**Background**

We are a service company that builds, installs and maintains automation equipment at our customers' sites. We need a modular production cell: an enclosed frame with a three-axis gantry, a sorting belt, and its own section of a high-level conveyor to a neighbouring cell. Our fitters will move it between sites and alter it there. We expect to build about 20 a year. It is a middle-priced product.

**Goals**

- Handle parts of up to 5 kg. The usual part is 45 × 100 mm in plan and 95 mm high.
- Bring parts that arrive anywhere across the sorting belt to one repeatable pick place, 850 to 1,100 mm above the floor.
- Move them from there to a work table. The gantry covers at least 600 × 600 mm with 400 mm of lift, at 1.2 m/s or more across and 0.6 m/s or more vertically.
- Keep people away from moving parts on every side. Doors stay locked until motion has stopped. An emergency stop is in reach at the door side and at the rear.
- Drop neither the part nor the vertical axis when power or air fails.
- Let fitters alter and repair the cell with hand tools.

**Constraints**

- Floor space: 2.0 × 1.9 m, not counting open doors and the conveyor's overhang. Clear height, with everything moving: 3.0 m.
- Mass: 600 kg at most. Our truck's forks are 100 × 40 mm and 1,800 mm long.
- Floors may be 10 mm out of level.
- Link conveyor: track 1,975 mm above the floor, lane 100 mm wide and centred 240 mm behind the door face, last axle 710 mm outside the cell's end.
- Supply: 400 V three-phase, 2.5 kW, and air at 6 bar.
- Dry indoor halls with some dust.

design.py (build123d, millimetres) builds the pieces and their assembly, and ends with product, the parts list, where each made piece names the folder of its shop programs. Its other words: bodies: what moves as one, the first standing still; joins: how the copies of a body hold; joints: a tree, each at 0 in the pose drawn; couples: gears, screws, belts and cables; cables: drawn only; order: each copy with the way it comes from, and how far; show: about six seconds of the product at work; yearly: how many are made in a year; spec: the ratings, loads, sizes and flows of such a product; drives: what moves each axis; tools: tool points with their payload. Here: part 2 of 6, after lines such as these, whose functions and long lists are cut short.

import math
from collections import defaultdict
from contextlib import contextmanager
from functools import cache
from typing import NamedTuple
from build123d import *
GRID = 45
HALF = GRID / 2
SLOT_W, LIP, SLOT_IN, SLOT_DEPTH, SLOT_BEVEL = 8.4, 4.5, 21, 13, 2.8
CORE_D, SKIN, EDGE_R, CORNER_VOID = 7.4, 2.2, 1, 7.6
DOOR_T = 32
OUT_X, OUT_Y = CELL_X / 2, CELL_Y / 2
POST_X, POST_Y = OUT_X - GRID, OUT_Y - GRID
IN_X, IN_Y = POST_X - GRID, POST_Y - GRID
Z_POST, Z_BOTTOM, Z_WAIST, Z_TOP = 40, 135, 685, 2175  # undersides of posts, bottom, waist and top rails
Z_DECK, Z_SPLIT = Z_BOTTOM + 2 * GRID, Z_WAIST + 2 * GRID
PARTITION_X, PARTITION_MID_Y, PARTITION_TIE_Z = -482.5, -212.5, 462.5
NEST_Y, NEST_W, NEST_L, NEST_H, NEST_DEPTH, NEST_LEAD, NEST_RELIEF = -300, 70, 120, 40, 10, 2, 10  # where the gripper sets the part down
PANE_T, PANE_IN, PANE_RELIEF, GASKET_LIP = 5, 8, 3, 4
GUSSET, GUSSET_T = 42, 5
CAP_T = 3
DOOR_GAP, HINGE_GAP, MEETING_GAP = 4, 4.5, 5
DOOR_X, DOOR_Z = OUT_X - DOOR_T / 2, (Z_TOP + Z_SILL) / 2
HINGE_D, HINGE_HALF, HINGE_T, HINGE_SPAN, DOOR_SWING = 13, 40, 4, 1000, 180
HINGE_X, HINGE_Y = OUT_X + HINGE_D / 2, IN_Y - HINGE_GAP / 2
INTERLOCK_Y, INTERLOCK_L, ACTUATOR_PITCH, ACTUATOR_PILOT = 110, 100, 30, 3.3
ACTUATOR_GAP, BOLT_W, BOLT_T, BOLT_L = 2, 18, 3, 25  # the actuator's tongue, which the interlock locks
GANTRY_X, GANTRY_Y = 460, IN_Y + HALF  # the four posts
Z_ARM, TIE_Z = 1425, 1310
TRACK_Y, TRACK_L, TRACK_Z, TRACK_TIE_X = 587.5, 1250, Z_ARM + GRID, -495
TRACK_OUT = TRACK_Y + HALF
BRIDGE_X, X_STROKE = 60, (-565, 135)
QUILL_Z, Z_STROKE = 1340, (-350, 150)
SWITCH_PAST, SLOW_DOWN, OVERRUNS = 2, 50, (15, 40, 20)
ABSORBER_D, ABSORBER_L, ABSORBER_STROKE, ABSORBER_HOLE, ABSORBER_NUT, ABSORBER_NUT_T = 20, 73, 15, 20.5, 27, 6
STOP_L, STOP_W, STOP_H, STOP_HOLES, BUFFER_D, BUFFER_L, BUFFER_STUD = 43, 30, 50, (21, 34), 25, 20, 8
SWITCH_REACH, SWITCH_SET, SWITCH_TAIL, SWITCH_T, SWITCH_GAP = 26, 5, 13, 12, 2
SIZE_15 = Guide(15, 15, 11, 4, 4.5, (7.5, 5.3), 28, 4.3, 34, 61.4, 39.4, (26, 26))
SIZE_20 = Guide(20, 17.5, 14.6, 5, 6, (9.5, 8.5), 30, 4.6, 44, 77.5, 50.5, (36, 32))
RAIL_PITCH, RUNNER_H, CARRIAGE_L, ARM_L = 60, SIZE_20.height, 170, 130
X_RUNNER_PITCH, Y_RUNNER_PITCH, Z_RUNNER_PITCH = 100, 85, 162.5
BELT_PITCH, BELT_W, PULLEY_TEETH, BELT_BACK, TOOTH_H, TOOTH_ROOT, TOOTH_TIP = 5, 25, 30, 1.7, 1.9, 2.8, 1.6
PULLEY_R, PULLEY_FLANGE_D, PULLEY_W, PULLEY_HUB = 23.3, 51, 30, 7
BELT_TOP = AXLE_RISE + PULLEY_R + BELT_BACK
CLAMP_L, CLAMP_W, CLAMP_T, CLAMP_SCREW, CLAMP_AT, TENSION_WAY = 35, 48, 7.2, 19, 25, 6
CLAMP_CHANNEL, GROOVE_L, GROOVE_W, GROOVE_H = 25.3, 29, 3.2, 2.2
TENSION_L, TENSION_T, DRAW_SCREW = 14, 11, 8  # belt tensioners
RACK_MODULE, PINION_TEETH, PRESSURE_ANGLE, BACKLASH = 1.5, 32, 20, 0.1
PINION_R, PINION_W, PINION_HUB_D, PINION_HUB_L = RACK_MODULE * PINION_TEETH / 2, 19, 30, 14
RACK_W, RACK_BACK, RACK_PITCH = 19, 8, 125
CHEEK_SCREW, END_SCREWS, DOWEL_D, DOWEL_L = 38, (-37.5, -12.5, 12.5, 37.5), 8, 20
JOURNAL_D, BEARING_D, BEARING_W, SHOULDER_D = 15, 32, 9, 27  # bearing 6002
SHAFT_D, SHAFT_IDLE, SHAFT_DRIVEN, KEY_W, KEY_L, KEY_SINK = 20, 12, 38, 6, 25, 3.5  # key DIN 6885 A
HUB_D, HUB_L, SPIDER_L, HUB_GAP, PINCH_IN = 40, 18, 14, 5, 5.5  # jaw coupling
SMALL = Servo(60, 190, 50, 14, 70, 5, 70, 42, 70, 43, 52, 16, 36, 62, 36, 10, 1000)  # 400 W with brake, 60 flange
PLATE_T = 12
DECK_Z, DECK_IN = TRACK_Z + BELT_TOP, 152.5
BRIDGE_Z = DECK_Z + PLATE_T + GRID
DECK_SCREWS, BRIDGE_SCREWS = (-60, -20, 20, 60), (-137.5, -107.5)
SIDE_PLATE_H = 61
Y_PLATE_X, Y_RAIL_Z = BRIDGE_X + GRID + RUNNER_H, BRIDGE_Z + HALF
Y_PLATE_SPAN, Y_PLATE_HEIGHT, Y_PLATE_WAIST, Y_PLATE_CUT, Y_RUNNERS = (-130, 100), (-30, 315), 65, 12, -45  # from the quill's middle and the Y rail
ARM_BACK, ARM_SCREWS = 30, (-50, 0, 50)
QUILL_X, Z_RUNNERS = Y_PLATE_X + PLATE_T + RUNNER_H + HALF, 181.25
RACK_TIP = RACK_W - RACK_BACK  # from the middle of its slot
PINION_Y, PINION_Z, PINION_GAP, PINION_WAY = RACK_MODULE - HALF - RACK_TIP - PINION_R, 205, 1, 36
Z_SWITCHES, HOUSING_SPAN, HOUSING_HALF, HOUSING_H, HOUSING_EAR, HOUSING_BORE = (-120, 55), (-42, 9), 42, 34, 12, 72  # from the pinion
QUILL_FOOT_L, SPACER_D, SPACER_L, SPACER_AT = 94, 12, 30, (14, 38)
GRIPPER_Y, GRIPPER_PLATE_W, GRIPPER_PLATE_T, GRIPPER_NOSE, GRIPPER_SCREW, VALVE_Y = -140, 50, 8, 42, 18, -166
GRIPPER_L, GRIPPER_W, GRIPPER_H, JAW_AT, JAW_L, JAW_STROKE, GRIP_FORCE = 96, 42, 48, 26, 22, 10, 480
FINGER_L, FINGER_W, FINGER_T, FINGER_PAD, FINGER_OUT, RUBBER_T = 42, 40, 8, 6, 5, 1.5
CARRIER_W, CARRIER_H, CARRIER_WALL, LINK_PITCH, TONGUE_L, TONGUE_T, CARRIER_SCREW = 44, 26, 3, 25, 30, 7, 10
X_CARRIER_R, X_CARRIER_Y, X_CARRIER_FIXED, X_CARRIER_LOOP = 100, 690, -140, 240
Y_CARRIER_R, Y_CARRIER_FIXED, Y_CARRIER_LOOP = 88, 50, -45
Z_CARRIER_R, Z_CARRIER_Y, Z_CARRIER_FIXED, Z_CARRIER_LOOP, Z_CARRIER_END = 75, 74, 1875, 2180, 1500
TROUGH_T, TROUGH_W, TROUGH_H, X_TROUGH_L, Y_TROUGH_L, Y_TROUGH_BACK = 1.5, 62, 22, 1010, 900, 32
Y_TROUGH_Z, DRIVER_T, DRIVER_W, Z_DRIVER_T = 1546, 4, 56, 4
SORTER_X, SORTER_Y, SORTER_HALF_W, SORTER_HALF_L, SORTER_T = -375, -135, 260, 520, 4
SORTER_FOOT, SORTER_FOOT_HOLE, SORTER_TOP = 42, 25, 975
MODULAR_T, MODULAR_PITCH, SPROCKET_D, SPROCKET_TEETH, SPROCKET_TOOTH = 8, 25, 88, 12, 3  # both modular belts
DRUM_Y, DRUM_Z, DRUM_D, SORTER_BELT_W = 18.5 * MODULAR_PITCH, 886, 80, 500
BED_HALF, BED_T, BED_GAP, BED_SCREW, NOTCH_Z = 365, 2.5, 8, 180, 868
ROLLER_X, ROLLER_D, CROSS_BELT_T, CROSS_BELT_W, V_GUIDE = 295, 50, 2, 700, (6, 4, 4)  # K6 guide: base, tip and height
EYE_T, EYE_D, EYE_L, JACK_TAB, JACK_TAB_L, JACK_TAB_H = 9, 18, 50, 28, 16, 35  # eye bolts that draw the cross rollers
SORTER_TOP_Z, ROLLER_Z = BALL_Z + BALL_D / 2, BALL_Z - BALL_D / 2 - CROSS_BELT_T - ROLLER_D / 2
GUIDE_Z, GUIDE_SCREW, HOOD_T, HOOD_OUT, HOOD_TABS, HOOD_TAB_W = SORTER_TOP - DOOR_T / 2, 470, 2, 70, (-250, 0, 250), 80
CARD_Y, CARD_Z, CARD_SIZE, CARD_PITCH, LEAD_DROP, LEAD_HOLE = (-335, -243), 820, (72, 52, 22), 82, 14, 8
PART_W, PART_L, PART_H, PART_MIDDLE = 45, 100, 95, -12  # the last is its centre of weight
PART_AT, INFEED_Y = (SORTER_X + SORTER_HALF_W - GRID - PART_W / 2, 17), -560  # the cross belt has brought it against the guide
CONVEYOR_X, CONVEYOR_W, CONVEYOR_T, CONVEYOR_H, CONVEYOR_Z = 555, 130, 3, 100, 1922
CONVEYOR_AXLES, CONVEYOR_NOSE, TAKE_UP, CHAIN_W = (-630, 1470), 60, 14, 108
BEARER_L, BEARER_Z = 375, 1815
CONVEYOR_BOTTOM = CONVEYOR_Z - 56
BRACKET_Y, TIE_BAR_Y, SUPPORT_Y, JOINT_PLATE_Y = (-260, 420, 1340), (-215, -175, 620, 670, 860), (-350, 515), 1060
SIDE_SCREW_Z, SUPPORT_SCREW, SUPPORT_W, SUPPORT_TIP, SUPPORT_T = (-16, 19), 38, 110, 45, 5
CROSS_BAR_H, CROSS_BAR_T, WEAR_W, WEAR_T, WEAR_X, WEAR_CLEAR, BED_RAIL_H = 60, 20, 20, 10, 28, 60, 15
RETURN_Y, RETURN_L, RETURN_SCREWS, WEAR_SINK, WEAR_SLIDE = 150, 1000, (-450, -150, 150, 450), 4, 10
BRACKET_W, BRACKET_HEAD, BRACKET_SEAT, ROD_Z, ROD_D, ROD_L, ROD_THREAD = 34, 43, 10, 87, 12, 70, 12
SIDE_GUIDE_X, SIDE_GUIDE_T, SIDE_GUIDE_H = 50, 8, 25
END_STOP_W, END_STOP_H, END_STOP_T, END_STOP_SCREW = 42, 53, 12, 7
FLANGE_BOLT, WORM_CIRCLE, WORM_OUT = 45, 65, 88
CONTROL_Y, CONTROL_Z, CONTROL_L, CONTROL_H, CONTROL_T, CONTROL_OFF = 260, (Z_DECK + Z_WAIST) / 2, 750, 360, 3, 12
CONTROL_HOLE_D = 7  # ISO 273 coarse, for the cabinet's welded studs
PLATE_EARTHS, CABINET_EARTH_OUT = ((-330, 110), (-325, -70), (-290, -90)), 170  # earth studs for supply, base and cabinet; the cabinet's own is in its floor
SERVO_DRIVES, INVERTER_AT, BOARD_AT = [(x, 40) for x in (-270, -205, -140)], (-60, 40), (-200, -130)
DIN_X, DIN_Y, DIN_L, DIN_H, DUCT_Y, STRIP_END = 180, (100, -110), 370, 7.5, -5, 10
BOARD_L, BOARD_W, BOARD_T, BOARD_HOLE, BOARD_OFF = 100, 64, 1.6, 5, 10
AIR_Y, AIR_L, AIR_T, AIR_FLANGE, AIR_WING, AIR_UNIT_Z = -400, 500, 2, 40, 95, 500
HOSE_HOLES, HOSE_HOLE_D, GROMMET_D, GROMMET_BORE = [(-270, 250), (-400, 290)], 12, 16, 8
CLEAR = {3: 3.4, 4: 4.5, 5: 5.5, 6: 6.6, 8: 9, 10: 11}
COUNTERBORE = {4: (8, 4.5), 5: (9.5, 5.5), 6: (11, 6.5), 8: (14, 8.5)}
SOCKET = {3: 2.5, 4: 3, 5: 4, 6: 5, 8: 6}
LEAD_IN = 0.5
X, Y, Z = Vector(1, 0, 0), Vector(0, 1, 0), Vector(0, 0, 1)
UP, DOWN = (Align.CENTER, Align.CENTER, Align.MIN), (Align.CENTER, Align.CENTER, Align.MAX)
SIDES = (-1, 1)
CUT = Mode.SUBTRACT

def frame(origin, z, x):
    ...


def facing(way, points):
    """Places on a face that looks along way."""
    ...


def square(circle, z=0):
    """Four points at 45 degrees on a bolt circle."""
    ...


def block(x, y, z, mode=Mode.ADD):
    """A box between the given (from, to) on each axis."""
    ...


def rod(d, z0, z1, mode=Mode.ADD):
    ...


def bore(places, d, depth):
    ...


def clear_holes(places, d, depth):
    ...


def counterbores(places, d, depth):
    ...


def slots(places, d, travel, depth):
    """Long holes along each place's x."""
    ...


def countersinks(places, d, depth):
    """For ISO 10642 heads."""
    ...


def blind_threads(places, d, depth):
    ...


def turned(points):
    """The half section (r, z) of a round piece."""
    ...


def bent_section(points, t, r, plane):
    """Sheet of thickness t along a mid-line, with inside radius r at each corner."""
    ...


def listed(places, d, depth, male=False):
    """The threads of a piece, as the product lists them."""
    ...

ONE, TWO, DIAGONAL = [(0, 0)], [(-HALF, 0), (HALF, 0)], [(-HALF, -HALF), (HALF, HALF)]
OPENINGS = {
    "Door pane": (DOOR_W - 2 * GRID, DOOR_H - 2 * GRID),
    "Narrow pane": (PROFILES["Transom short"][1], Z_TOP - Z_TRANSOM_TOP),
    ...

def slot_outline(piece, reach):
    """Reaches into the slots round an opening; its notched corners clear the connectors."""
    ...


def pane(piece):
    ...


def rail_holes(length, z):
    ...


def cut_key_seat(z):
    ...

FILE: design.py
# ======================================================================== Carriages

def make_belt_clamp():
    """Takes seven teeth of a belt's end; the belt's back lies on z = 0, along x."""
    with BuildPart() as clamp:
        Box(CLAMP_L, CLAMP_W, CLAMP_T, align=DOWN)
        Box(CLAMP_L, CLAMP_CHANNEL, BELT_BACK, align=DOWN, mode=CUT)
        with BuildSketch():
            with GridLocations(BELT_PITCH, 1, CLAMP_L // BELT_PITCH, 1):
                SlotOverall(GROOVE_L, GROOVE_W, rotation=90)
        extrude(amount=-BELT_BACK - GROOVE_H, mode=CUT)
        bore(facing(Z, [(0, s * CLAMP_SCREW, 0) for s in SIDES]), 5, CLAMP_T)
    return clamp.part


CLAMP_HOLES = facing(Z, [(a * CLAMP_AT, b * CLAMP_SCREW, PLATE_T) for a in SIDES for b in SIDES])


def cut_tension_slots():
    slots(CLAMP_HOLES, CLEAR[5], TENSION_WAY, PLATE_T)


TENSION_HOLES = facing(Z, [(0, s * CLAMP_SCREW, TENSION_T) for s in SIDES])
DRAW_HOLE, DRAW_THREAD = (facing(X, [(TENSION_L / 2, s * DRAW_SCREW, TENSION_T / 2)]) for s in SIDES)


def make_tension_block():
    """Rides on the screws of a belt clamp; two of them, drawn together by two screws, tension the belt."""
    with BuildPart() as piece:
        Box(TENSION_L, CLAMP_W, TENSION_T, align=UP)
        clear_holes(TENSION_HOLES, 5, TENSION_T)
        clear_holes(DRAW_HOLE, 5, TENSION_L)
        bore(DRAW_THREAD, 5, TENSION_L)
    return piece.part


def runner_holes(g, way, x, y, z, along_x=True):
    a, b = g.holes if along_x else g.holes[::-1]
    return facing(way, [(x + i * a / 2, y + j * b / 2, z) for i in SIDES for j in SIDES])


SIDE_TOP = DECK_Z + PLATE_T - TRACK_Z - HALF
SIDE_RUNNER_HOLES = [hole for s in SIDES for hole in runner_holes(SIZE_15, Z, s * X_RUNNER_PITCH / 2, 0, PLATE_T)]
SIDE_DECK_HOLES = facing(Z, [(x, SIDE_TOP - PLATE_T / 2, PLATE_T) for x in DECK_SCREWS])


def make_x_side_plate():
    with BuildPart() as plate:
        block((-CARRIAGE_L / 2, CARRIAGE_L / 2), (SIDE_TOP - SIDE_PLATE_H, SIDE_TOP), (0, PLATE_T))
        clear_holes(SIDE_RUNNER_HOLES, SIZE_15.screw, PLATE_T)
        clear_holes(SIDE_DECK_HOLES, 6, PLATE_T)
    return plate.part


DECK_HOLES = facing(-Z, [(s * HALF, y, 0) for s in SIDES for y in BRIDGE_SCREWS])
DECK_TAPER = 45, 100


def make_x_deck():
    """Lies on the belt's back and carries one end of the bridge."""
    half, edge = CARRIAGE_L / 2, HALF + SIZE_15.height
    side = [(half - DECK_TAPER[0], -DECK_IN), (half, DECK_TAPER[1] - DECK_IN), (half, edge)]
    with BuildPart() as deck:
        with BuildSketch():
            Polygon(*side, *[(-x, y) for x, y in side[::-1]], align=None)
        extrude(amount=PLATE_T)
        cut_tension_slots()
        clear_holes(DECK_HOLES, 6, PLATE_T)
        blind_threads(facing(Y, [(x, edge, PLATE_T / 2) for x in DECK_SCREWS]), 6, 15)
    return deck.part


ARM_Z = BELT_TOP + PLATE_T / 2 - HALF
Y_RUNNER_HOLES = [hole for s in SIDES for hole in runner_holes(SIZE_20, Z, Y_RUNNERS + s * Y_RUNNER_PITCH / 2, 0, PLATE_T)]
Z_RUNNER_HOLES = [hole for s in SIDES for hole in runner_holes(SIZE_20, -Z, HALF, Z_RUNNERS + s * Z_RUNNER_PITCH / 2, 0, False)]
ARM_HOLES = facing(Z, [(Y_RUNNERS + a, ARM_Z, PLATE_T) for a in ARM_SCREWS])
PINION_AT = Pos(PINION_Y, PINION_Z)
Z_GEAR_HOLES = [PINION_AT * hole for hole in facing(Z, square(SMALL.gear_circle, PLATE_T))]
HOUSING_HOLES = facing(Z, [(0, z, HOUSING_EAR) for z in Z_SWITCHES])
Y_DRIVER_Z = Y_TROUGH_Z + TROUGH_T + 2 * Y_CARRIER_R + TONGUE_T - Y_RAIL_Z
Y_DRIVER_HOLES = facing(-Z, [(Y_RUNNERS + s * 14, Y_DRIVER_Z + 24, 0) for s in SIDES])
Z_CARRIER_HOLES = facing(Z, [(Z_CARRIER_Y + s * CARRIER_SCREW, Z_CARRIER_FIXED - TONGUE_L / 2 - Y_RAIL_Z, PLATE_T) for s in SIDES])


def make_y_plate():
    """Runs on the bridge with its back, z = 0, and carries the quill's runner blocks in front; its narrow foot stays clear of the pulley heads."""
    (a0, a1), (b0, b1), foot = Y_PLATE_SPAN, Y_PLATE_HEIGHT, Y_RUNNERS + CARRIAGE_L / 2
    with BuildPart() as plate:
        with BuildSketch() as outline:
            Polygon((a0, b0), (foot, b0), (foot, Y_PLATE_WAIST), (a1, Y_PLATE_WAIST + a1 - foot), (a1, b1), (a0, b1), align=None)
            chamfer(outline.vertices().group_by(Axis.X)[0], Y_PLATE_CUT)
            fillet(outline.vertices().sort_by_distance((foot, Y_PLATE_WAIST))[0], 10)
        extrude(amount=PLATE_T)
        bore([PINION_AT * Rot(180, 0, 0)], SMALL.gear_pilot, 4)  # H7 for the gearbox's pilot
        bore([PINION_AT * Pos(0, 0, PLATE_T)], PINION_WAY, PLATE_T)
        clear_holes(Z_GEAR_HOLES, SMALL.screw, PLATE_T)
        counterbores(Y_RUNNER_HOLES + Z_RUNNER_HOLES + Z_CARRIER_HOLES, 5, PLATE_T)
        counterbores(ARM_HOLES, 6, PLATE_T)
        bore([PINION_AT * Pos(0, z, PLATE_T) for z in Z_SWITCHES], 6, PLATE_T)
        bore(Y_DRIVER_HOLES, 5, PLATE_T)
    return plate.part


def make_y_belt_arm():
    """Reaches from the Y plate over the bridge's belt."""
    reach = GRID + RUNNER_H
    with BuildPart() as arm:
        block((-ARM_L / 2, ARM_L / 2), (-reach, ARM_BACK), (0, PLATE_T))
        chamfer(arm.edges().filter_by(Axis.Z).group_by(Axis.Y)[-1], 15)
        cut_tension_slots()
        blind_threads(facing(-Y, [(a, -reach, PLATE_T / 2) for a in ARM_SCREWS]), 6, 15)
    return arm.part


HOUSING_ENDS = [z + s * HOUSING_EAR for s, z in zip(SIDES, Z_SWITCHES)]
HOUSING_ROOM = RUNNER_H + PINION_GAP


def make_pinion_housing():
    """Covers the pinion up to the quill; on its ears lie the limit switches, which see the ends of the rack go by."""
    with BuildPart() as housing:
        block(HOUSING_SPAN, HOUSING_ENDS, (0, HOUSING_H))
        chamfer(housing.edges().filter_by(Axis.Z), 3)
        for s, end in zip(SIDES, HOUSING_ENDS):
            block(HOUSING_SPAN, (s * HOUSING_HALF, end), (HOUSING_EAR, HOUSING_H), CUT)
        rod(HOUSING_BORE, 0, HOUSING_ROOM, CUT)
        clear_holes(HOUSING_HOLES, 6, HOUSING_EAR)
    return housing.part


QUILL_CORE_HOLES = facing(-Z, [(0, s * HALF, -PLATE_T) for s in SIDES])
SPACERS = [(a * SPACER_AT[0], b * SPACER_AT[1]) for a in SIDES for b in SIDES]


def make_quill_foot():
    with BuildPart() as foot:
        Box(GRID + 5, QUILL_FOOT_L, PLATE_T, align=DOWN)
        counterbores(QUILL_CORE_HOLES, 8, PLATE_T)
        bore(facing(Z, [(x, y, 0) for x, y in SPACERS]), 5, PLATE_T)
    return foot.part


def make_spacer():
    with BuildPart() as spacer:
        rod(SPACER_D, 0, SPACER_L)
        chamfer(spacer.edges().filter_by(GeomType.CIRCLE), LEAD_IN)
        rod(CLEAR[5], 0, SPACER_L, CUT)
    return spacer.part


SPACER_HOLES = facing(-Z, [(x, y, 0) for x, y in SPACERS])
GRIPPER_HOLES = facing(Z, [(s * GRIPPER_SCREW, GRIPPER_Y, GRIPPER_PLATE_T) for s in SIDES])
VALVE_SCREW = 16


def make_gripper_plate():
    with BuildPart() as plate:
        block((-GRIPPER_PLATE_W / 2, GRIPPER_PLATE_W / 2), (GRIPPER_Y - GRIPPER_NOSE, QUILL_FOOT_L / 2 + 3), (0, GRIPPER_PLATE_T))
        fillet(plate.edges().filter_by(Axis.Z), 5)
        clear_holes(SPACER_HOLES + GRIPPER_HOLES, 5, GRIPPER_PLATE_T)
        bore(facing(Z, [(s * VALVE_SCREW, VALVE_Y, GRIPPER_PLATE_T) for s in SIDES]), 4, GRIPPER_PLATE_T)
    return plate.part


FINGER_SCREWS = [(-4, s * 12) for s in SIDES]
FINGER_HOLES = facing(-Z, [(x, y, -FINGER_PAD) for x, y in FINGER_SCREWS])


def make_finger():
    with BuildPart() as finger:
        with BuildSketch(Plane.XZ):
            back = FINGER_OUT + FINGER_T
            Polygon((-JAW_L / 2, 0), (-JAW_L / 2, -FINGER_PAD), (FINGER_OUT, -FINGER_PAD), (FINGER_OUT, 2 - FINGER_L), (FINGER_OUT + 1, -FINGER_L), (back - 3, -FINGER_L), (back, -FINGER_L / 2), (back, 0), align=None)
            fillet([v for v in vertices() if abs(v.X - FINGER_OUT) + abs(v.Y + FINGER_PAD) < 0.1], 5.5)
        extrude(amount=FINGER_W / 2, both=True)
        clear_holes(FINGER_HOLES, 4, FINGER_PAD)
    return finger.part


NEST_FLOOR, NEST_POCKET, NEST_WELL = NEST_H - NEST_DEPTH, (PART_W + 1, PART_L + 1), (13, 8.5)
NEST_HOLES = facing(Z, [(0, s * (NEST_L / 2 - 25), NEST_FLOOR) for s in SIDES])
NEST_CORNERS = facing(Z, [(a * (NEST_POCKET[0] / 2 - 1), b * (NEST_POCKET[1] / 2 - 1), NEST_H) for a in SIDES for b in SIDES])


def make_nest():
    with BuildPart() as nest:
        Box(NEST_W, NEST_L, NEST_H, align=UP)
        with Locations((0, 0, NEST_H)):
            Box(*NEST_POCKET, NEST_DEPTH, align=DOWN, mode=CUT)
        chamfer(nest.faces().sort_by(Axis.Z)[-1].inner_wires()[0].edges(), NEST_LEAD)
        bore(NEST_CORNERS, NEST_RELIEF, NEST_DEPTH)  # room for the part's sharp corners
        clear_holes(NEST_HOLES, 6, NEST_FLOOR)
        bore(NEST_HOLES, *NEST_WELL)  # for screw head and washer
    return nest.part


# ======================================================================== Troughs and drivers of the cable carriers

X_TROUGH_HOLES = facing(Z, [(s * (GANTRY_X + HALF), 0, TROUGH_T) for s in SIDES])
Y_TROUGH_HOLES = facing(Y, [(x, TROUGH_T - TROUGH_W / 2, BRIDGE_Z - HALF - Y_TROUGH_Z) for x in (-420, 0, 420)])


def tongue_holes(x):
    return facing(-Z, [(x - TONGUE_L / 2, s * CARRIER_SCREW, 0) for s in SIDES])


def trough(length, back, front, holes, tongue):
    y, mid = (TROUGH_W - TROUGH_T) / 2, TROUGH_T / 2
    with BuildPart() as piece:
        extrude(bent_section([(-y, back), (-y, mid), (y, mid), (y, front)], TROUGH_T, TROUGH_T, Plane.YZ), amount=length / 2, both=True)
        clear_holes(holes, 6, TROUGH_T)
        clear_holes(tongue, 5, TROUGH_T)
    return piece.part


X_TONGUE_HOLES = tongue_holes(X_CARRIER_FIXED)
Y_TONGUE_HOLES = tongue_holes(Y_CARRIER_FIXED + TONGUE_L)


def make_x_trough():
    return trough(X_TROUGH_L, TROUGH_H, TROUGH_H, X_TROUGH_HOLES, X_TONGUE_HOLES)


def make_y_trough():
    return trough(Y_TROUGH_L, Y_TROUGH_BACK, 12, Y_TROUGH_HOLES, Y_TONGUE_HOLES)


def driver(reach, leg, leg_holes, carrier):
    """An angle: its leg stands on y = 0, its shelf lies on z = 0 and on the carrier's moving end."""
    mid = DRIVER_T / 2
    with BuildPart() as angle:
        extrude(bent_section([(mid, leg), (mid, mid), (reach, mid)], DRIVER_T, DRIVER_T, Plane.YZ), amount=DRIVER_W / 2, both=True)
        for places, d in (leg_holes, (shelf_holes(carrier), 5)):
            clear_holes(places, d, DRIVER_T)
    return angle.part


def shelf_holes(carrier):
    return facing(Z, [(0, carrier + s * CARRIER_SCREW, DRIVER_T) for s in SIDES])


X_DRIVER_Y, X_DRIVER_Z = TRACK_OUT + SIZE_15.height + PLATE_T, Z_ARM + GRID + TROUGH_T + 2 * X_CARRIER_R + TONGUE_T
X_DRIVER_DROP = DECK_Z + PLATE_T / 2 - X_DRIVER_Z
X_DRIVER_HOLES = facing(Y, [(x, DRIVER_T, X_DRIVER_DROP) for x in DECK_SCREWS[1:3]])
Y_CARRIER_X = BRIDGE_X - GRID - TROUGH_W / 2
Y_DRIVER_LEG = facing(Y, [(s * 14, DRIVER_T, 24) for s in SIDES])


def make_x_driver():
    carrier = X_CARRIER_Y - X_DRIVER_Y
    return driver(carrier + CARRIER_W / 2, X_DRIVER_DROP - 12, (X_DRIVER_HOLES, 6), carrier)


def make_y_driver():
    carrier = Y_PLATE_X - Y_CARRIER_X
    return driver(carrier + CARRIER_W / 2, 36, (Y_DRIVER_LEG, 5), carrier)


Z_DRIVER_HOLES = facing(Z, [(0, s * 12, Z_DRIVER_T) for s in SIDES])
Z_DRIVER_END = facing(-Z, [(Z_CARRIER_Y - HALF + s * CARRIER_SCREW, 0, 0) for s in SIDES])


def make_z_driver():
    with BuildPart() as plate:
        block((-12, Z_CARRIER_Y - HALF + CARRIER_W / 2), (-HALF, HALF), (0, Z_DRIVER_T))
        fillet(plate.edges().filter_by(Axis.Z), 4)
        clear_holes(Z_DRIVER_HOLES, 6, Z_DRIVER_T)
        clear_holes(Z_DRIVER_END, 5, Z_DRIVER_T)
    return plate.part


# ======================================================================== Sorter


def on_sorter_side(points):
    return facing(X, [(SORTER_T, y, z - Z_SPLIT) for y, z in points])


SORTER_FEET = facing(Z, [(SORTER_FOOT_HOLE, y, SORTER_T) for y in (-440, 440)])
DRUM_HOLES = on_sorter_side([(s * DRUM_Y, DRUM_Z) for s in SIDES])
SORTER_TIE_HOLES = on_sorter_side([(s * (BED_HALF + HALF), ROLLER_Z) for s in SIDES])
GUIDE_HOLES = on_sorter_side([(s * GUIDE_SCREW, GUIDE_Z) for s in SIDES])
INFEED_HOLE = on_sorter_side([(INFEED_Y - SORTER_Y, GUIDE_Z)])


def make_sorter_side():
    """Its inner face is x = 0, and it stands on z = 0; the cross belt passes its notch."""
    mid = SORTER_T / 2
    with BuildPart() as side:
        extrude(bent_section([(mid, SORTER_TOP - Z_SPLIT), (mid, mid), (SORTER_FOOT, mid)], SORTER_T, SORTER_T + 1, Plane.XZ), amount=SORTER_HALF_L, both=True)
        block((0, SORTER_T), (-BED_HALF, BED_HALF), (NOTCH_Z - Z_SPLIT, SORTER_TOP), CUT)
        clear_holes(SORTER_FEET + GUIDE_HOLES + INFEED_HOLE, 6, SORTER_T)
        clear_holes(SORTER_TIE_HOLES, 8, SORTER_T)
        slots(DRUM_HOLES, CLEAR[8], TENSION_WAY, SORTER_T)  # the drums take up the belt's slack
        slots(on_sorter_side([(s * DRUM_Y, DRUM_Z - LEAD_DROP) for s in SIDES]), LEAD_HOLE, TENSION_WAY, SORTER_T)  # the drum motor's lead moves with its axle
        bore(on_sorter_side([(y + s * CARD_PITCH / 2, CARD_Z) for y in CARD_Y for s in SIDES]), 4, SORTER_T)
    return side.part


BED_HOLES = facing(-Y, [(s * BED_SCREW, BED_HALF - BED_T, 0) for s in SIDES])
SEAM_HOLES = facing(Y, [(s * BED_SCREW / 2, BED_GAP / 2 + BED_T, 0) for s in SIDES])
ROLLER_HOLES = facing(Y, [(s * ROLLER_X, BED_HALF, 0) for s in SIDES])
JACK_SEATS = [frame((s * (ROLLER_X + JACK_TAB + BED_T), BED_HALF + EYE_T / 2, 0), s * X, Y) for s in SIDES]


def make_slider_bed():
    """One of two pans that bear both belts; the cross belt's guide runs between them, and the ears hold its rollers, whose axes lie on z = 0."""
    outer, inner, top, reach = BED_HALF - BED_T / 2, (BED_GAP + BED_T) / 2, (ROLLER_D - BED_T) / 2, ROLLER_X + 20
    with BuildPart() as bed:
        extrude(bent_section([(inner, -15), (inner, top), (outer, top), (outer, -HALF)], BED_T, BED_T, Plane.YZ), amount=reach, both=True)
        for s in SIDES:
            ends, tab = (s * (SORTER_HALF_W - 2), s * reach), s * (ROLLER_X + JACK_TAB + BED_T / 2)
            block(ends, (0, BED_HALF), (ROLLER_D / 2 - 3 * BED_T, ROLLER_D), CUT)
            block(ends, (0, BED_HALF / 2), (-ROLLER_D, ROLLER_D), CUT)
            extrude(bent_section([(s * reach, outer), (tab, outer), (tab, BED_HALF + JACK_TAB_L)], BED_T, BED_T, Plane.XY), amount=JACK_TAB_H / 2, both=True)
            slots(facing(Y, [(tab, BED_HALF + JACK_TAB_L, 0)]), CLEAR[8], 4 * BED_T, JACK_TAB_L + BED_T)  # a fork for the eye bolt, which lies close on the ear
        clear_holes(BED_HOLES, 6, BED_T)
        clear_holes(SEAM_HOLES, 8, BED_T)
        slots(ROLLER_HOLES, CLEAR[8], TENSION_WAY, BED_T)
        slots(facing(Y, [(-ROLLER_X, BED_HALF, -LEAD_DROP)]), LEAD_HOLE, TENSION_WAY, BED_T)  # the motor roller's lead moves with its axle
    return bed.part


HOOD_HOLES = facing(X, [(HOOD_T, y, 0) for y in HOOD_TABS])


def make_sorter_hood():
    """Covers a cross roller; three tabs hang it on the guide's slot at z = 0."""
    mid, roof, half = HOOD_T / 2, SORTER_TOP_Z - GUIDE_Z - HOOD_T / 2, BED_HALF - 4
    edges = [-half, *(y + s * HOOD_TAB_W / 2 for y in HOOD_TABS for s in SIDES), half]
    with BuildPart() as hood:
        extrude(bent_section([(mid, 11), (mid, roof), (HOOD_OUT - mid, roof), (HOOD_OUT - mid, NOTCH_Z + 2 - GUIDE_Z)], HOOD_T, HOOD_T, Plane.XZ), amount=half, both=True)
        for span in zip(edges[::2], edges[1::2]):
            block((0, 3 * HOOD_T), span, (roof - HOOD_T, DOOR_T), CUT)
        clear_holes(HOOD_HOLES, 6, HOOD_T)
    return hood.part


# ======================================================================== Link conveyor, in the frame of its side plates: x along it, y up from the axles

CONVEYOR_ROWS = [(y, z) for y in BRACKET_Y + TIE_BAR_Y for z in SIDE_SCREW_Z]
PLATE_BOLTS = [(s * SUPPORT_SCREW, z) for s in SIDES for z in SIDE_SCREW_Z]


def make_conveyor_side():
    low, (first, last) = CONVEYOR_BOTTOM - CONVEYOR_Z, CONVEYOR_AXLES
    bolts = CONVEYOR_ROWS + [(y + a, b) for y in (*SUPPORT_Y, JOINT_PLATE_Y) for a, b in PLATE_BOLTS] + [(first + a, b) for a, b, _ in square(WORM_CIRCLE)]
    with BuildPart() as side:
        block((first - CONVEYOR_NOSE, last + CONVEYOR_NOSE + TAKE_UP / 2), (low, low + CONVEYOR_H), (0, CONVEYOR_T))
        fillet(side.edges().filter_by(Axis.Z), 20)
        clear_holes(facing(Z, [(a, b, CONVEYOR_T) for a, b in bolts]), 6, CONVEYOR_T)
        for d, places in ((CLEAR[10], (-FLANGE_BOLT, FLANGE_BOLT)), (SHAFT_D + 12, (0,))):
            bore(facing(Z, [(first + y, 0, CONVEYOR_T) for y in places]), d, CONVEYOR_T)
            slots(facing(Z, [(last + y, 0, CONVEYOR_T) for y in places]), d, TAKE_UP, CONVEYOR_T)  # the idler's bearings take up more than a link
    return side.part


BAR_L, BAR_TOP = CONVEYOR_W - 2 * CONVEYOR_T, SPROCKET_D / 2 - WEAR_T
RAIL_SEATS = [((s * WEAR_X - WEAR_W / 2 - 0.1, s * WEAR_X + WEAR_W / 2 + 0.1), (-CROSS_BAR_T, CROSS_BAR_T), (BAR_TOP - BED_RAIL_H, BAR_TOP)) for s in SIDES]


def make_cross_bar():
    with BuildPart() as bar:
        block((-BAR_L / 2, BAR_L / 2), (-CROSS_BAR_T / 2, CROSS_BAR_T / 2), (BAR_TOP - CROSS_BAR_H, BAR_TOP))
        for s, seat in zip(SIDES, RAIL_SEATS):
            block(*seat, CUT)
            blind_threads(facing(s * X, [(s * BAR_L / 2, 0, z) for z in SIDE_SCREW_Z]), 6, 16)
        blind_threads(facing(Z, [(s * WEAR_X, 0, BAR_TOP - BED_RAIL_H) for s in SIDES]), 5, 12)
    return bar.part


WEAR_Y, WEAR_L = sum(CONVEYOR_AXLES) / 2, CONVEYOR_AXLES[1] - CONVEYOR_AXLES[0] - 2 * WEAR_CLEAR
WEAR_HOLES = facing(Z, [(y - WEAR_Y, 0, WEAR_T) for y in BRACKET_Y + TIE_BAR_Y])
RETURN_HOLES = facing(Z, [(y, 0, WEAR_T) for y in RETURN_SCREWS])


def make_bed_rail():
    """Bears a wear strip from end to end: 5 kg bend it 0.2 mm between the cross bars."""
    with BuildPart() as rail:
        Box(WEAR_L, WEAR_W, BED_RAIL_H, align=DOWN)
        clear_holes([hole * Pos(0, 0, -WEAR_T) for hole in WEAR_HOLES], 5, BED_RAIL_H)
    return rail.part


def slide_strip(length, holes, d):
    """Its long holes let it grow with the warmth."""
    with BuildPart() as strip:
        Box(length, WEAR_W, WEAR_T, align=UP)
        slots(holes, CLEAR[d], WEAR_SLIDE, WEAR_T)
        slots(holes, COUNTERBORE[d][0] + 0.5, WEAR_SLIDE, WEAR_SINK)
    return strip.part


def make_wear_strip():
    return slide_strip(WEAR_L, WEAR_HOLES, 5)


def make_return_strip():
    return slide_strip(RETURN_L, RETURN_HOLES, 6)


PLATE_HOLES = facing(Z, [(a, b, SUPPORT_T) for a, b in PLATE_BOLTS])
SUPPORT_HOLES = facing(Z, [(0, BEARER_Z + s * HALF - CONVEYOR_Z, SUPPORT_T) for s in SIDES])
PLATE_TOP = 36


def make_support_plate():
    side = [(SUPPORT_TIP / 2, BEARER_Z - GRID + 5 - CONVEYOR_Z), (SUPPORT_W / 2, -PLATE_TOP), (SUPPORT_W / 2, PLATE_TOP)]
    with BuildPart() as plate:
        with BuildSketch() as outline:
            Polygon(*side, *[(-a, b) for a, b in side[::-1]], align=None)
            fillet(outline.vertices(), 8)
        extrude(amount=SUPPORT_T)
        clear_holes(PLATE_HOLES + SUPPORT_HOLES, 6, SUPPORT_T)
    return plate.part


def make_joint_plate():
    """Takes a hanger or leg where the span needs one."""
    with BuildPart() as plate:
        with BuildSketch():
            with Locations((0, -25)):
                Rectangle(SUPPORT_W, 2 * (PLATE_TOP + 25))
            with Locations((0, -PLATE_TOP - 50)):
                Circle(SUPPORT_W / 2)
        extrude(amount=SUPPORT_T)
        clear_holes(PLATE_HOLES + SUPPORT_HOLES[1:], 6, SUPPORT_T)
    return plate.part


BRACKET_HOLES = facing(Z, [(0, z, BRACKET_SEAT) for z in SIDE_SCREW_Z])
BRACKET_TOP, BRACKET_OUT, BRACKET_WELL_D = ROD_Z + 22, BRACKET_HEAD + 18, 13
BRACKET_WELLS = facing(Z, [(0, z, BRACKET_OUT) for z in SIDE_SCREW_Z])
KNOB_THREAD = facing(Y, [(0, BRACKET_TOP, BRACKET_HEAD)])

def make_guide_bracket():
    """Lies on the side plate with z = 0; its head clamps a guide rod."""
    near = 2 * BRACKET_HEAD - BRACKET_OUT
    with BuildPart() as bracket:
        with BuildSketch(Plane.YZ) as side:
            Polygon((-42, 0), (34, 0), (40, 22), (54, near), (BRACKET_TOP, near), (BRACKET_TOP, BRACKET_OUT), (44, BRACKET_OUT), (-42, 12), align=None)
            fillet([v for v in side.vertices() if 35 < v.X < 60], 8)
        extrude(amount=BRACKET_W / 2, both=True)
        clear_holes(BRACKET_HOLES, 6, BRACKET_SEAT)
        bore(BRACKET_WELLS, BRACKET_WELL_D, BRACKET_OUT - BRACKET_SEAT)
        bore(facing(Z, [(0, ROD_Z, BRACKET_OUT)]), ROD_D + 0.2, BRACKET_OUT)
        bore(KNOB_THREAD, 8, BRACKET_TOP - ROD_Z)
    return bracket.part


def make_guide_rod():
    with BuildPart() as piece:
        rod(ROD_D, 0, ROD_L)
        chamfer(piece.edges().filter_by(GeomType.CIRCLE), LEAD_IN)
        blind_threads(facing(-Z, [(0, 0, 0)]), 5, ROD_THREAD)
    return piece.part


SIDE_GUIDE_SPAN = CONVEYOR_AXLES[0] + 20, CONVEYOR_AXLES[1] + 20
SIDE_GUIDE_HOLES = facing(-X, [(0, y, 0) for y in BRACKET_Y])
END_STOP_Y = [end - s * END_STOP_T for s, end in zip(SIDES, SIDE_GUIDE_SPAN)]
END_STOP_HOLES = facing(X, [(SIDE_GUIDE_T, y, s * END_STOP_SCREW) for y in END_STOP_Y for s in SIDES])


def make_side_guide():
    with BuildPart() as guide:
        block((0, SIDE_GUIDE_T), SIDE_GUIDE_SPAN, (-SIDE_GUIDE_H / 2, SIDE_GUIDE_H / 2))
        countersinks(SIDE_GUIDE_HOLES, 5, SIDE_GUIDE_T)
        clear_holes(END_STOP_HOLES, 5, SIDE_GUIDE_T)
    return guide.part


def make_end_stop():
    """Stands out from a side guide, x = 0, into the lane; two of them shut each end."""
    with BuildPart() as stop:
        block((-END_STOP_W, 0), (-END_STOP_T / 2, END_STOP_T / 2), (-END_STOP_H / 2, END_STOP_H / 2))
        chamfer(stop.edges().filter_by(Axis.Y).group_by(Axis.X)[0], 4)
        blind_threads(facing(X, [(0, 0, s * END_STOP_SCREW) for s in SIDES]), 5, 14)
    return stop.part


FLANGE_OUT = 36
DRIVE_KEY_Z = -CONVEYOR_W / 2 - WORM_OUT + 32


def conveyor_shaft_outline(near):
    r, ends = SHAFT_D / 2 - 0.02, (-CONVEYOR_W / 2 - near, CONVEYOR_W / 2 + FLANGE_OUT)
    return [(0, ends[0]), (r - 1, ends[0]), (r, ends[0] + 1), (r, ends[1] - 1), (r - 1, ends[1]), (0, ends[1])]


def conveyor_shaft(near, keys):
    with BuildPart() as shaft:
        revolve(turned(conveyor_shaft_outline(near)))
        for z in keys:
            cut_key_seat(z)
    return shaft.part


def make_conveyor_drive_shaft():
    return conveyor_shaft(WORM_OUT, (0, DRIVE_KEY_Z))


def make_conveyor_idler_shaft():
    return conveyor_shaft(FLANGE_OUT, (0,))


# ======================================================================== Control plate and air panel

CONTROL_HOLES = facing(Z, [(a * (CONTROL_L / 2 - 15), b * (CONTROL_H / 2 - 15), CONTROL_T) for a in SIDES for b in SIDES])
EARTH_HOLES = [frame((x, y, CONTROL_T), Z, -Y) for x, y in PLATE_EARTHS]
SERVO_DRIVE_SIZE, INVERTER_SIZE = (60, 180, 150), (72, 150, 130)
EARED_UNITS = [("Servo drive", at, SERVO_DRIVE_SIZE) for at in SERVO_DRIVES] + [("Inverter", INVERTER_AT, INVERTER_SIZE)]
BOARD_POINTS = [(a * (BOARD_L / 2 - BOARD_HOLE), b * (BOARD_W / 2 - BOARD_HOLE)) for a in SIDES for b in SIDES]
DIN_SCREWS = (STRIP_END - DIN_L / 2, DIN_L / 2 - STRIP_END)


def ear_points(size):
    return [(0, s * (size[1] / 2 + 8)) for s in SIDES]


def make_control_plate():
    m4 = [(x + a, y + b) for _, (x, y), size in EARED_UNITS for a, b in ear_points(size)] + [(DIN_X + x, y) for x in DIN_SCREWS for y in (*DIN_Y, DUCT_Y)]
    with BuildPart() as plate:
        with BuildSketch():
            RectangleRounded(CONTROL_L, CONTROL_H, 5)
        extrude(amount=CONTROL_T)
        bore(CONTROL_HOLES, CONTROL_HOLE_D, CONTROL_T)
        clear_holes(EARTH_HOLES, 6, CONTROL_T)
        bore(facing(Z, [(x, y, CONTROL_T) for x, y in m4]), 4, CONTROL_T)
        bore(facing(Z, [(BOARD_AT[0] + x, BOARD_AT[1] + y, CONTROL_T) for x, y in BOARD_POINTS]), 3, CONTROL_T)
    return plate.part


def make_sensor_board():
    with BuildPart() as board:
        Box(BOARD_L, BOARD_W, BOARD_T, align=UP)
        bore(facing(Z, [(x, y, BOARD_T) for x, y in BOARD_POINTS]), 3.2, BOARD_T)
    return board.part


AIR_H, AIR_UNIT_SIZE = Z_WAIST - Z_DECK, (150, 150, 60)
AIR_HOLES = {s: facing(-s * Z, [(-HALF, a * (AIR_L / 2 - 40), s * (AIR_H / 2 - AIR_T)) for a in SIDES]) for s in SIDES}
AIR_UNIT_HOLES = facing(X, [(0, a, AIR_UNIT_Z - CONTROL_Z + b) for a, b in ear_points(AIR_UNIT_SIZE)])
HOSE_SEATS = facing(X, [(0, y - AIR_Y, z - CONTROL_Z) for y, z in HOSE_HOLES])


def make_air_panel():
    """Sits between the rear bottom and waist rails; its inner face is x = 0."""
    mid, z, half = AIR_T / 2, (AIR_H - AIR_T) / 2, AIR_L / 2
    with BuildPart() as panel:
        extrude(bent_section([(-AIR_FLANGE, -z), (-mid, -z), (-mid, z), (-AIR_FLANGE, z)], AIR_T, AIR_T, Plane.XZ), amount=half, both=True)
        extrude(bent_section([(-mid, -half), (-mid, -half - 8), (AIR_WING, -half - 8)], AIR_T, AIR_T, Plane.XY), amount=z - 12, both=True)
        for s in SIDES:
            clear_holes(AIR_HOLES[s], 6, AIR_T)
        bore(HOSE_SEATS, HOSE_HOLE_D, AIR_T)
        clear_holes(AIR_UNIT_HOLES, 4, AIR_T)
    return panel.part


FRONT_COVER_L, END_COVER_L = 2 * IN_Y - 2, IN_X - PARTITION_X - 2


def cover_holes(length):
    return [hole for s in SIDES for hole in facing(-s * Z, [(-HALF, a * (length / 2 - 40), s * (AIR_H / 2 - AIR_T)) for a in (-1, 0, 1)])]


def base_cover(length):
    """Shuts a bay between bottom and waist rails; its inner face is x = 0, and its flanges point out of the cell."""
    mid, z = AIR_T / 2, (AIR_H - AIR_T) / 2
    with BuildPart() as cover:
        extrude(bent_section([(-AIR_FLANGE, -z), (-mid, -z), (-mid, z), (-AIR_FLANGE, z)], AIR_T, AIR_T, Plane.XZ), amount=length / 2, both=True)
        clear_holes(cover_holes(length), 6, AIR_T)
    return cover.part


def make_front_cover():
    return base_cover(FRONT_COVER_L)


def make_end_cover():
    return base_cover(END_COVER_L)


# ======================================================================== Bought: fasteners and profile accessories


def cut_socket(across, top, depth):
    with BuildSketch(Plane.XY.offset(top)) as socket:
        RegularPolygon(across / 2, 6, major_radius=False)
    extrude(socket.sketch, amount=-depth, mode=CUT)


def make_cap_screw(d, length):
    head = {3: 5.5, 4: 7, 5: 8.5, 6: 10, 8: 13}[d]
    with BuildPart() as screw:
        rod(d, -length, 0)
        rod(head, 0, d)
        cut_socket(SOCKET[d], d, 0.55 * d)
    return screw.part


def make_button_screw(d, length):
    r, high = {3: 2.85, 4: 3.8, 5: 4.75, 6: 5.25, 8: 7, 10: 8.75}[d], 0.55 * d
    with BuildPart() as screw:
        revolve(turned([(0, -length), (d / 2, -length), (d / 2, 0), (r, 0), (r, 0.3 * high), (0.55 * r, high), (0, high)]))
        cut_socket(0.62 * d, high, 0.6 * high)
    return screw.part


def make_hex_screw(d, length, across, high):
    with BuildPart() as screw:
        with BuildSketch():
            RegularPolygon(across / 2, 6, major_radius=False)
        extrude(amount=high)
        rod(d, -length, 0)
    return screw.part


def make_countersunk_screw(d, length):
    with BuildPart() as screw:
        revolve(turned([(0, -length), (d / 2, -length), (d / 2, -0.62 * d), (1.12 * d, 0), (0, 0)]))
        cut_socket(0.62 * d, 0, 0.4 * d)
    return screw.part


def make_set_screw(d, length):
    with BuildPart() as screw:
        rod(d, -length, 0)
        cut_socket(d / 2, 0, 0.4 * length)
    return screw.part


def make_tapping_screw():
    with BuildPart() as screw:
        revolve(turned([(0, -25), (0.4, -25), (2.1, -21.6), (2.1, 0), (4, 0), (4, 2), (2.6, 3.5), (0, 3.5)]))
    return screw.part


def make_nut(d, across, high, collar=0):
    with BuildPart() as nut:
        with BuildSketch():
            RegularPolygon(across / 2, 6, major_radius=False)
        extrude(amount=high)
        if collar:
            rod(0.9 * across, high, high + collar)
        rod(d, 0, high + collar, CUT)
    return nut.part


WASHER_T = 1.6


def make_sleeve():
    with BuildPart() as sleeve:
        rod(16, 0, BED_GAP)
        rod(8.4, 0, BED_GAP, CUT)
    return sleeve.part


def make_eye_bolt():
    """Its eye lies on z = 0, and its shank along x."""
    with BuildPart() as bolt:
        rod(EYE_D, 0, EYE_T)
        with Locations(frame((0, 0, EYE_T / 2), X, Y)):
            Cylinder(4, EYE_L, align=UP)
        rod(8.2, 0, EYE_T, CUT)
    return bolt.part


def make_washer():
    with BuildPart() as washer:
        rod(12, 0, WASHER_T)
        rod(6.4, 0, WASHER_T, CUT)
    return washer.part


def make_washer_m8():
    with BuildPart() as washer:
        rod(16, 0, WASHER_T)
        rod(8.4, 0, WASHER_T, CUT)
    return washer.part


def make_wide_washer():
    with BuildPart() as washer:
        rod(18, 0, WASHER_T)
        rod(6.4, 0, WASHER_T, CUT)
    return washer.part


CONNECTOR_SHANK, CONNECTOR_SCREWS, NUT_COLLAR = 25, 13, 3


def make_connector():
    """Screwed into a core up to z = 0; its cross piece lies along x in the other profile's slot."""
    with BuildPart() as connector:
        rod(8, -CONNECTOR_SHANK, 1)
        block((-17, 17), (-4.1, 4.1), (0.5, LIP))
        block((-17, 17), (-7, 7), (LIP, LIP + 6))
        with GridLocations(2 * CONNECTOR_SCREWS, 1, 2, 1):
            rod(6, LIP + 6, SLOT_DEPTH)
            rod(6, 0.5, 3, CUT)
    return connector.part


def make_hammer_nut():
    """Its round corners turn in the slot; the sharp ones, 22 apart, stop on its walls."""
    with BuildPart() as nut:
        with BuildSketch() as head:
            Rectangle(7.8, SLOT_IN - 0.4)
            fillet([v for v in head.vertices() if v.X * v.Y > 0], 3.8)
        extrude(amount=-5)
        rod(7.8, 0, NUT_COLLAR)
        rod(6, -5, NUT_COLLAR, CUT)
    return nut.part


GUSSET_HOLES = facing(Z, [(HALF, 0, GUSSET_T)]) + facing(X, [(GUSSET_T, 0, HALF)])


def make_gusset():
    with BuildPart() as angle:
        with BuildSketch(Plane.XZ):
            Polygon((0, 0), (GUSSET, 0), (GUSSET, GUSSET_T), (GUSSET_T, GUSSET), (0, GUSSET), align=None)
        extrude(amount=GUSSET / 2, both=True)
        block((GUSSET_T, GUSSET), (4 - GUSSET / 2, GUSSET / 2 - 4), (GUSSET_T, GUSSET), CUT)
        clear_holes(GUSSET_HOLES, 6, GUSSET_T)
    return angle.part


def end_cap(width, height, cores):
    with BuildPart() as cap:
        with BuildSketch():
            RectangleRounded(width, height, EDGE_R)
        extrude(amount=CAP_T)
        with Locations(*cores):
            Cylinder(CORE_D / 2 + 0.04, 12, align=DOWN)
    return cap.part


def make_cap_45x90():
    return end_cap(2 * GRID, GRID, TWO)


def make_cap_45():
    return end_cap(GRID, GRID, ONE)


def make_cap_45x32():
    return end_cap(GRID, DOOR_T, ONE)


def make_gasket(opening):
    """Glazing strip: it beds the pane's edge on the slot's floor, and wedges it from inside."""
    width, height = OPENINGS[opening]
    with BuildPart() as gasket:
        extrude(slot_outline(opening, SLOT_DEPTH), amount=SLOT_W / 2, both=True)
        add(pane(opening), mode=CUT)
        Box(width - 2 * GASKET_LIP, height - 2 * GASKET_LIP, 2 * SLOT_W, mode=CUT)
    return gasket.part


LEAF_SCREWS, LUG_ANGLE = (10, 30), 60


def leaf_holes(moving, hand):
    """About the pin; the door lies toward hand * y."""
    if moving:
        return facing(-hand * Y, [(DOOR_X - HINGE_X, hand * (HINGE_GAP / 2 - HINGE_T), z + 0.5) for z in LEAF_SCREWS])
    return facing(hand * Y, [(OUT_X - HALF - HINGE_X, hand * (HINGE_T - HINGE_GAP / 2), -z) for z in LEAF_SCREWS])


def sector(start, angle, r):
    with BuildSketch() as shape:
        with BuildLine():
            arc = CenterArc((0, 0), r, start, angle)
            Polyline(arc @ 1, (0, 0), arc @ 0)
        make_face()
    return shape.sketch


def make_hinge_pin(hand):
    """The post's half of a lift-off hinge."""
    with BuildPart() as half:
        rod(HINGE_D, -HINGE_HALF, 0)
        block((-41, 0), (-hand * HINGE_GAP / 2, hand * (HINGE_T - HINGE_GAP / 2)), (-HINGE_HALF, 0))
        rod(6, 0, 22)
        extrude(sector(-LUG_ANGLE / 2, LUG_ANGLE, 5), amount=6, dir=Z)
        countersinks(leaf_holes(False, hand), 6, HINGE_T)
    return half.part


def make_hinge_socket(hand):
    with BuildPart() as half:
        rod(HINGE_D, 0, HINGE_HALF)
        block((-34, 0), (hand * HINGE_GAP / 2, hand * (HINGE_GAP / 2 - HINGE_T)), (0.5, HINGE_HALF))
        rod(6.1, 0, 23, CUT)
        extrude(sector(-LUG_ANGLE / 2 - DOOR_SWING * (hand < 0), LUG_ANGLE + DOOR_SWING, 5.1), amount=6.5, dir=Z, mode=CUT)
        countersinks(leaf_holes(True, hand), 6, HINGE_T)
    return half.part


INTERLOCK_HOLES = facing(Z, [(s * 38, 0, 20) for s in SIDES])


def make_interlock():
    with BuildPart() as switch:
        Box(INTERLOCK_L, GRID, 20, align=UP)
        block((-28, 28), (-HALF, HALF), (20, 48))
        with Locations((0, HALF, DOOR_GAP + HALF)):
            Box(BOLT_W + 10, 2 * BOLT_L, BOLT_T + 4, mode=CUT)  # takes the tongue
        clear_holes(INTERLOCK_HOLES, 6, 20)
    return switch.part


ACTUATOR_T = DOOR_X - DOOR_T / 2 - POST_X - ACTUATOR_GAP  # the shut door lies on its buffers, clear of the interlock
ACTUATOR_SCREWS = facing(Z, [(s * ACTUATOR_PITCH / 2, 0, ACTUATOR_T - 4) for s in SIDES])


def make_actuator():
    with BuildPart() as plate:
        Box(56, 36, ACTUATOR_T, align=UP)
        Box(BOLT_W, BOLT_T, ACTUATOR_T + BOLT_L, align=UP)
        bore(facing(Y, [(0, BOLT_T / 2, ACTUATOR_T + BOLT_L - 9)]), 8, BOLT_T)  # for the locking pin
        clear_holes(ACTUATOR_SCREWS, 4, ACTUATOR_T)
        bore([hole * Pos(0, 0, 4) for hole in ACTUATOR_SCREWS], 9, 4)
    return plate.part


# ======================================================================== Bought: guides, belts and drives


def rail_section(g, play):
    w, n, h = g.size / 2 + play, g.waist / 2 + play, g.rail_h
    half = [(w, 0), (w, 0.45 * h), (n, 0.58 * h), (n, 0.68 * h), (w, 0.8 * h), (w, 0.95 * h + play), (w - 0.05 * h, h + play)]
    with BuildSketch(Plane.YZ) as section:
        Polygon(*half, *[(-y, z) for y, z in half[::-1]], align=None)
    return section.sketch


def make_ball_rail(g, length):
    with BuildPart() as rail:
        extrude(rail_section(g, 0), amount=length / 2, both=True)
        bore(rail_holes(length, g.rail_h), g.hole, g.rail_h)
        bore(rail_holes(length, g.rail_h), *g.sink)
    return rail.part


def runner_threads(g):
    return runner_holes(g, Z, 0, 0, g.height)


def make_runner_block(g):
    with BuildPart() as runner:
        block((-g.steel / 2, g.steel / 2), (-g.width / 2, g.width / 2), (g.gap, g.height))
        block((-g.length / 2, g.length / 2), (0.7 - g.width / 2, g.width / 2 - 0.7), (g.gap, g.height - 1.3))  # end caps with wipers
        extrude(rail_section(g, 0.05), amount=g.length, both=True, mode=CUT)
        bore(runner_threads(g), g.screw, g.screw + 1)
    return runner.part


def make_buffer():
    with BuildPart() as buffer:
        rod(BUFFER_D, 0, BUFFER_L)
        rod(6, -BUFFER_STUD, 0)
    return buffer.part


def make_shock_absorber():
    """Its body ends at z = 0, and is the hard stop."""
    with BuildPart() as absorber:
        rod(ABSORBER_D, -ABSORBER_L, 0)
        chamfer(absorber.edges().filter_by(GeomType.CIRCLE), 1)
        rod(8, 0, ABSORBER_STROKE)
    return absorber.part


def make_limit_switch():
    """Senses toward x; its long hole sets the gap."""
    with BuildPart() as switch:
        block((-SWITCH_TAIL, SWITCH_REACH), (-10, 10), (0, SWITCH_T))
        slots([Pos(SWITCH_SET / 2, 0, SWITCH_T)], CLEAR[6], SWITCH_SET, SWITCH_T)
    return switch.part


def make_bearing_outer():
    with BuildPart() as ring:
        rod(BEARING_D, 0, BEARING_W)
        rod(21, 0, BEARING_W, CUT)
    return ring.part


def make_bearing_inner():
    with BuildPart() as ring:
        rod(20.4, 0, BEARING_W)
        rod(JOURNAL_D, 0, BEARING_W, CUT)
    return ring.part


def make_dowel():
    with BuildPart() as pin:
        rod(DOWEL_D, 0, DOWEL_L)
        chamfer(pin.edges().filter_by(GeomType.CIRCLE), 0.8)
    return pin.part


def make_key():
    with BuildPart() as key:
        with BuildSketch():
            SlotOverall(KEY_L, KEY_W)
        extrude(amount=KEY_W)
    return key.part


def cut_keyed_bore(d, key, z0, z1):
    rod(d, z0, z1, CUT)
    block((0, d / 2 + 0.47 * key), (-key / 2, key / 2), (z0, z1), CUT)


def set_screw_seat(d, z):
    return facing(Y, [(0, d / 2 + 6, z)])


PULLEY_SCREW_Z = (PULLEY_W + PULLEY_HUB) / 2


def make_pulley():
    with BuildPart() as pulley:
        with BuildSketch():
            Circle(PULLEY_R)
            with PolarLocations(PULLEY_R, PULLEY_TEETH, start_angle=90):
                Polygon((0.3, 1.7), (-2.16, 1.05), (-2.16, -1.05), (0.3, -1.7), align=None, mode=CUT)
        extrude(amount=PULLEY_W / 2, both=True)
        for s in SIDES:
            rod(PULLEY_FLANGE_D, s * PULLEY_W / 2, s * (PULLEY_W / 2 - 1.5))
        rod(SHAFT_D + 13, PULLEY_W / 2, PULLEY_W / 2 + PULLEY_HUB)
        cut_keyed_bore(SHAFT_D, KEY_W, -PULLEY_W, PULLEY_W)
        bore([seat * Pos(0, 0, 1) for seat in set_screw_seat(SHAFT_D, PULLEY_SCREW_Z)], 4, 8)
    return pulley.part


TOOTH = [(-TOOTH_ROOT / 2, 0), (-TOOTH_TIP / 2, TOOTH_H), (TOOTH_TIP / 2, TOOTH_H), (TOOTH_ROOT / 2, 0)]


def wrap_teeth(centre, start):
    """The belt's teeth over half a pulley, clockwise from start, and the land between them clear of its tips."""
    step, land = 360 / PULLEY_TEETH, PULLEY_R + 0.04
    return [tuple(Vector(centre, 0) + Vector(land - h, -u).rotate(Axis.Z, start - k * step))[:2] for k in range(1, PULLEY_TEETH // 2) for u, h in TOOTH]


def make_belt(span):
    """Round two pulleys on the x axis."""
    run = [(k * BELT_PITCH - span / 2 + u, PULLEY_R - h) for k in range(int(span // BELT_PITCH) + 1) for u, h in TOOTH]
    half = run + wrap_teeth(span / 2, 90)
    with BuildSketch() as back:
        SlotCenterToCenter(span, 2 * (PULLEY_R + BELT_BACK))
    with BuildPart() as belt:
        extrude(Pos(0, 0, -BELT_W / 2) * Face(back.wire(), [Wire.make_polygon(half + [(-x, -y) for x, y in half])]), amount=BELT_W, dir=Z, clean=False)
    return belt.part


RACK_SPAN = [at - end + s * SWITCH_PAST for s, at, end in zip(SIDES, Z_SWITCHES, Z_STROKE[::-1])]
RACK_HOLES = facing(Z, [(sum(RACK_SPAN) / 2 + (k - 2.5) * RACK_PITCH, 0, RACK_W) for k in range(6)])
TOOTH_PITCH, FLANK = math.pi * RACK_MODULE, math.radians(PRESSURE_ANGLE)


def make_rack():
    """Lies on a slot along x; as drawn, the pinion meshes at x = 0."""
    gap = [(TOOTH_PITCH / 4 + BACKLASH / 2 - h * math.tan(FLANK), RACK_MODULE - RACK_TIP + h) for h in (-RACK_MODULE, 1.25 * RACK_MODULE)]
    first, last = (int(end / TOOTH_PITCH) for end in RACK_SPAN)
    with BuildPart() as rack:
        with BuildSketch():
            with Locations((RACK_SPAN[0], -RACK_TIP)):
                Rectangle(RACK_SPAN[1] - RACK_SPAN[0], RACK_W, align=Align.MIN)
            with Locations(*[(k * TOOTH_PITCH, 0) for k in range(first + 1, last)]):
                Polygon(*gap, *[(-x, y) for x, y in gap[::-1]], align=None, mode=CUT)
        extrude(amount=RACK_W)
        counterbores(RACK_HOLES, 6, RACK_W)
    return rack.part


def involute_tooth():
    base, tip = PINION_R * math.cos(FLANK), PINION_R + RACK_MODULE
    flank = []
    for k in range(5):
        r = base + (tip - base) * (k / 4) ** 2
        roll = math.acos(base / r)
        half = math.pi / 2 / PINION_TEETH + math.tan(FLANK) - FLANK - math.tan(roll) + roll
        flank.append((r * math.cos(half), r * math.sin(half)))
    other = [(x, -y) for x, y in flank]
    with BuildSketch() as tooth:
        with BuildLine():
            Spline(*flank)
            Spline(*other)
            ThreePointArc(flank[-1], (tip, 0), other[-1])
            Polyline(flank[0], (0, 0), other[0])
        make_face()
    return tooth.sketch


PINION_SCREW_Z = PINION_HUB_L - 8


def make_pinion():
    """Its teeth lie under z = 0, and its hub over it."""
    with BuildPart() as pinion:
        with BuildSketch():
            Circle(PINION_R - 1.25 * RACK_MODULE)
            with PolarLocations(0, PINION_TEETH):
                add(involute_tooth())
        extrude(amount=PINION_W, dir=-Z)
        rod(PINION_HUB_D, 0, PINION_HUB_L)
        cut_keyed_bore(SMALL.gear_shaft, 5, -PINION_W, PINION_HUB_L)
        bore([seat * Pos(0, 0, 2) for seat in set_screw_seat(SMALL.gear_shaft, PINION_SCREW_Z)], 4, 9)
    return pinion.part


def clamp_seat(outer, z):
    """Where the head of a hub's clamping screw bears."""
    return facing(-X, [(-6, outer / 2 - PINCH_IN, z)])


def clamp_thread(outer, z):
    return listed([seat * Pos(0, 0, -7) for seat in clamp_seat(outer, z)], 5, 9)


def cut_clamp(outer, z, z0, z1):
    seat = clamp_seat(outer, z)
    block((-0.75, 0.75), (0, outer), (z0, z1), CUT)
    bore([seat[0] * Pos(0, 0, outer)], 9, outer)
    clear_holes(seat, 5, 6)
    bore(seat, 5, outer)
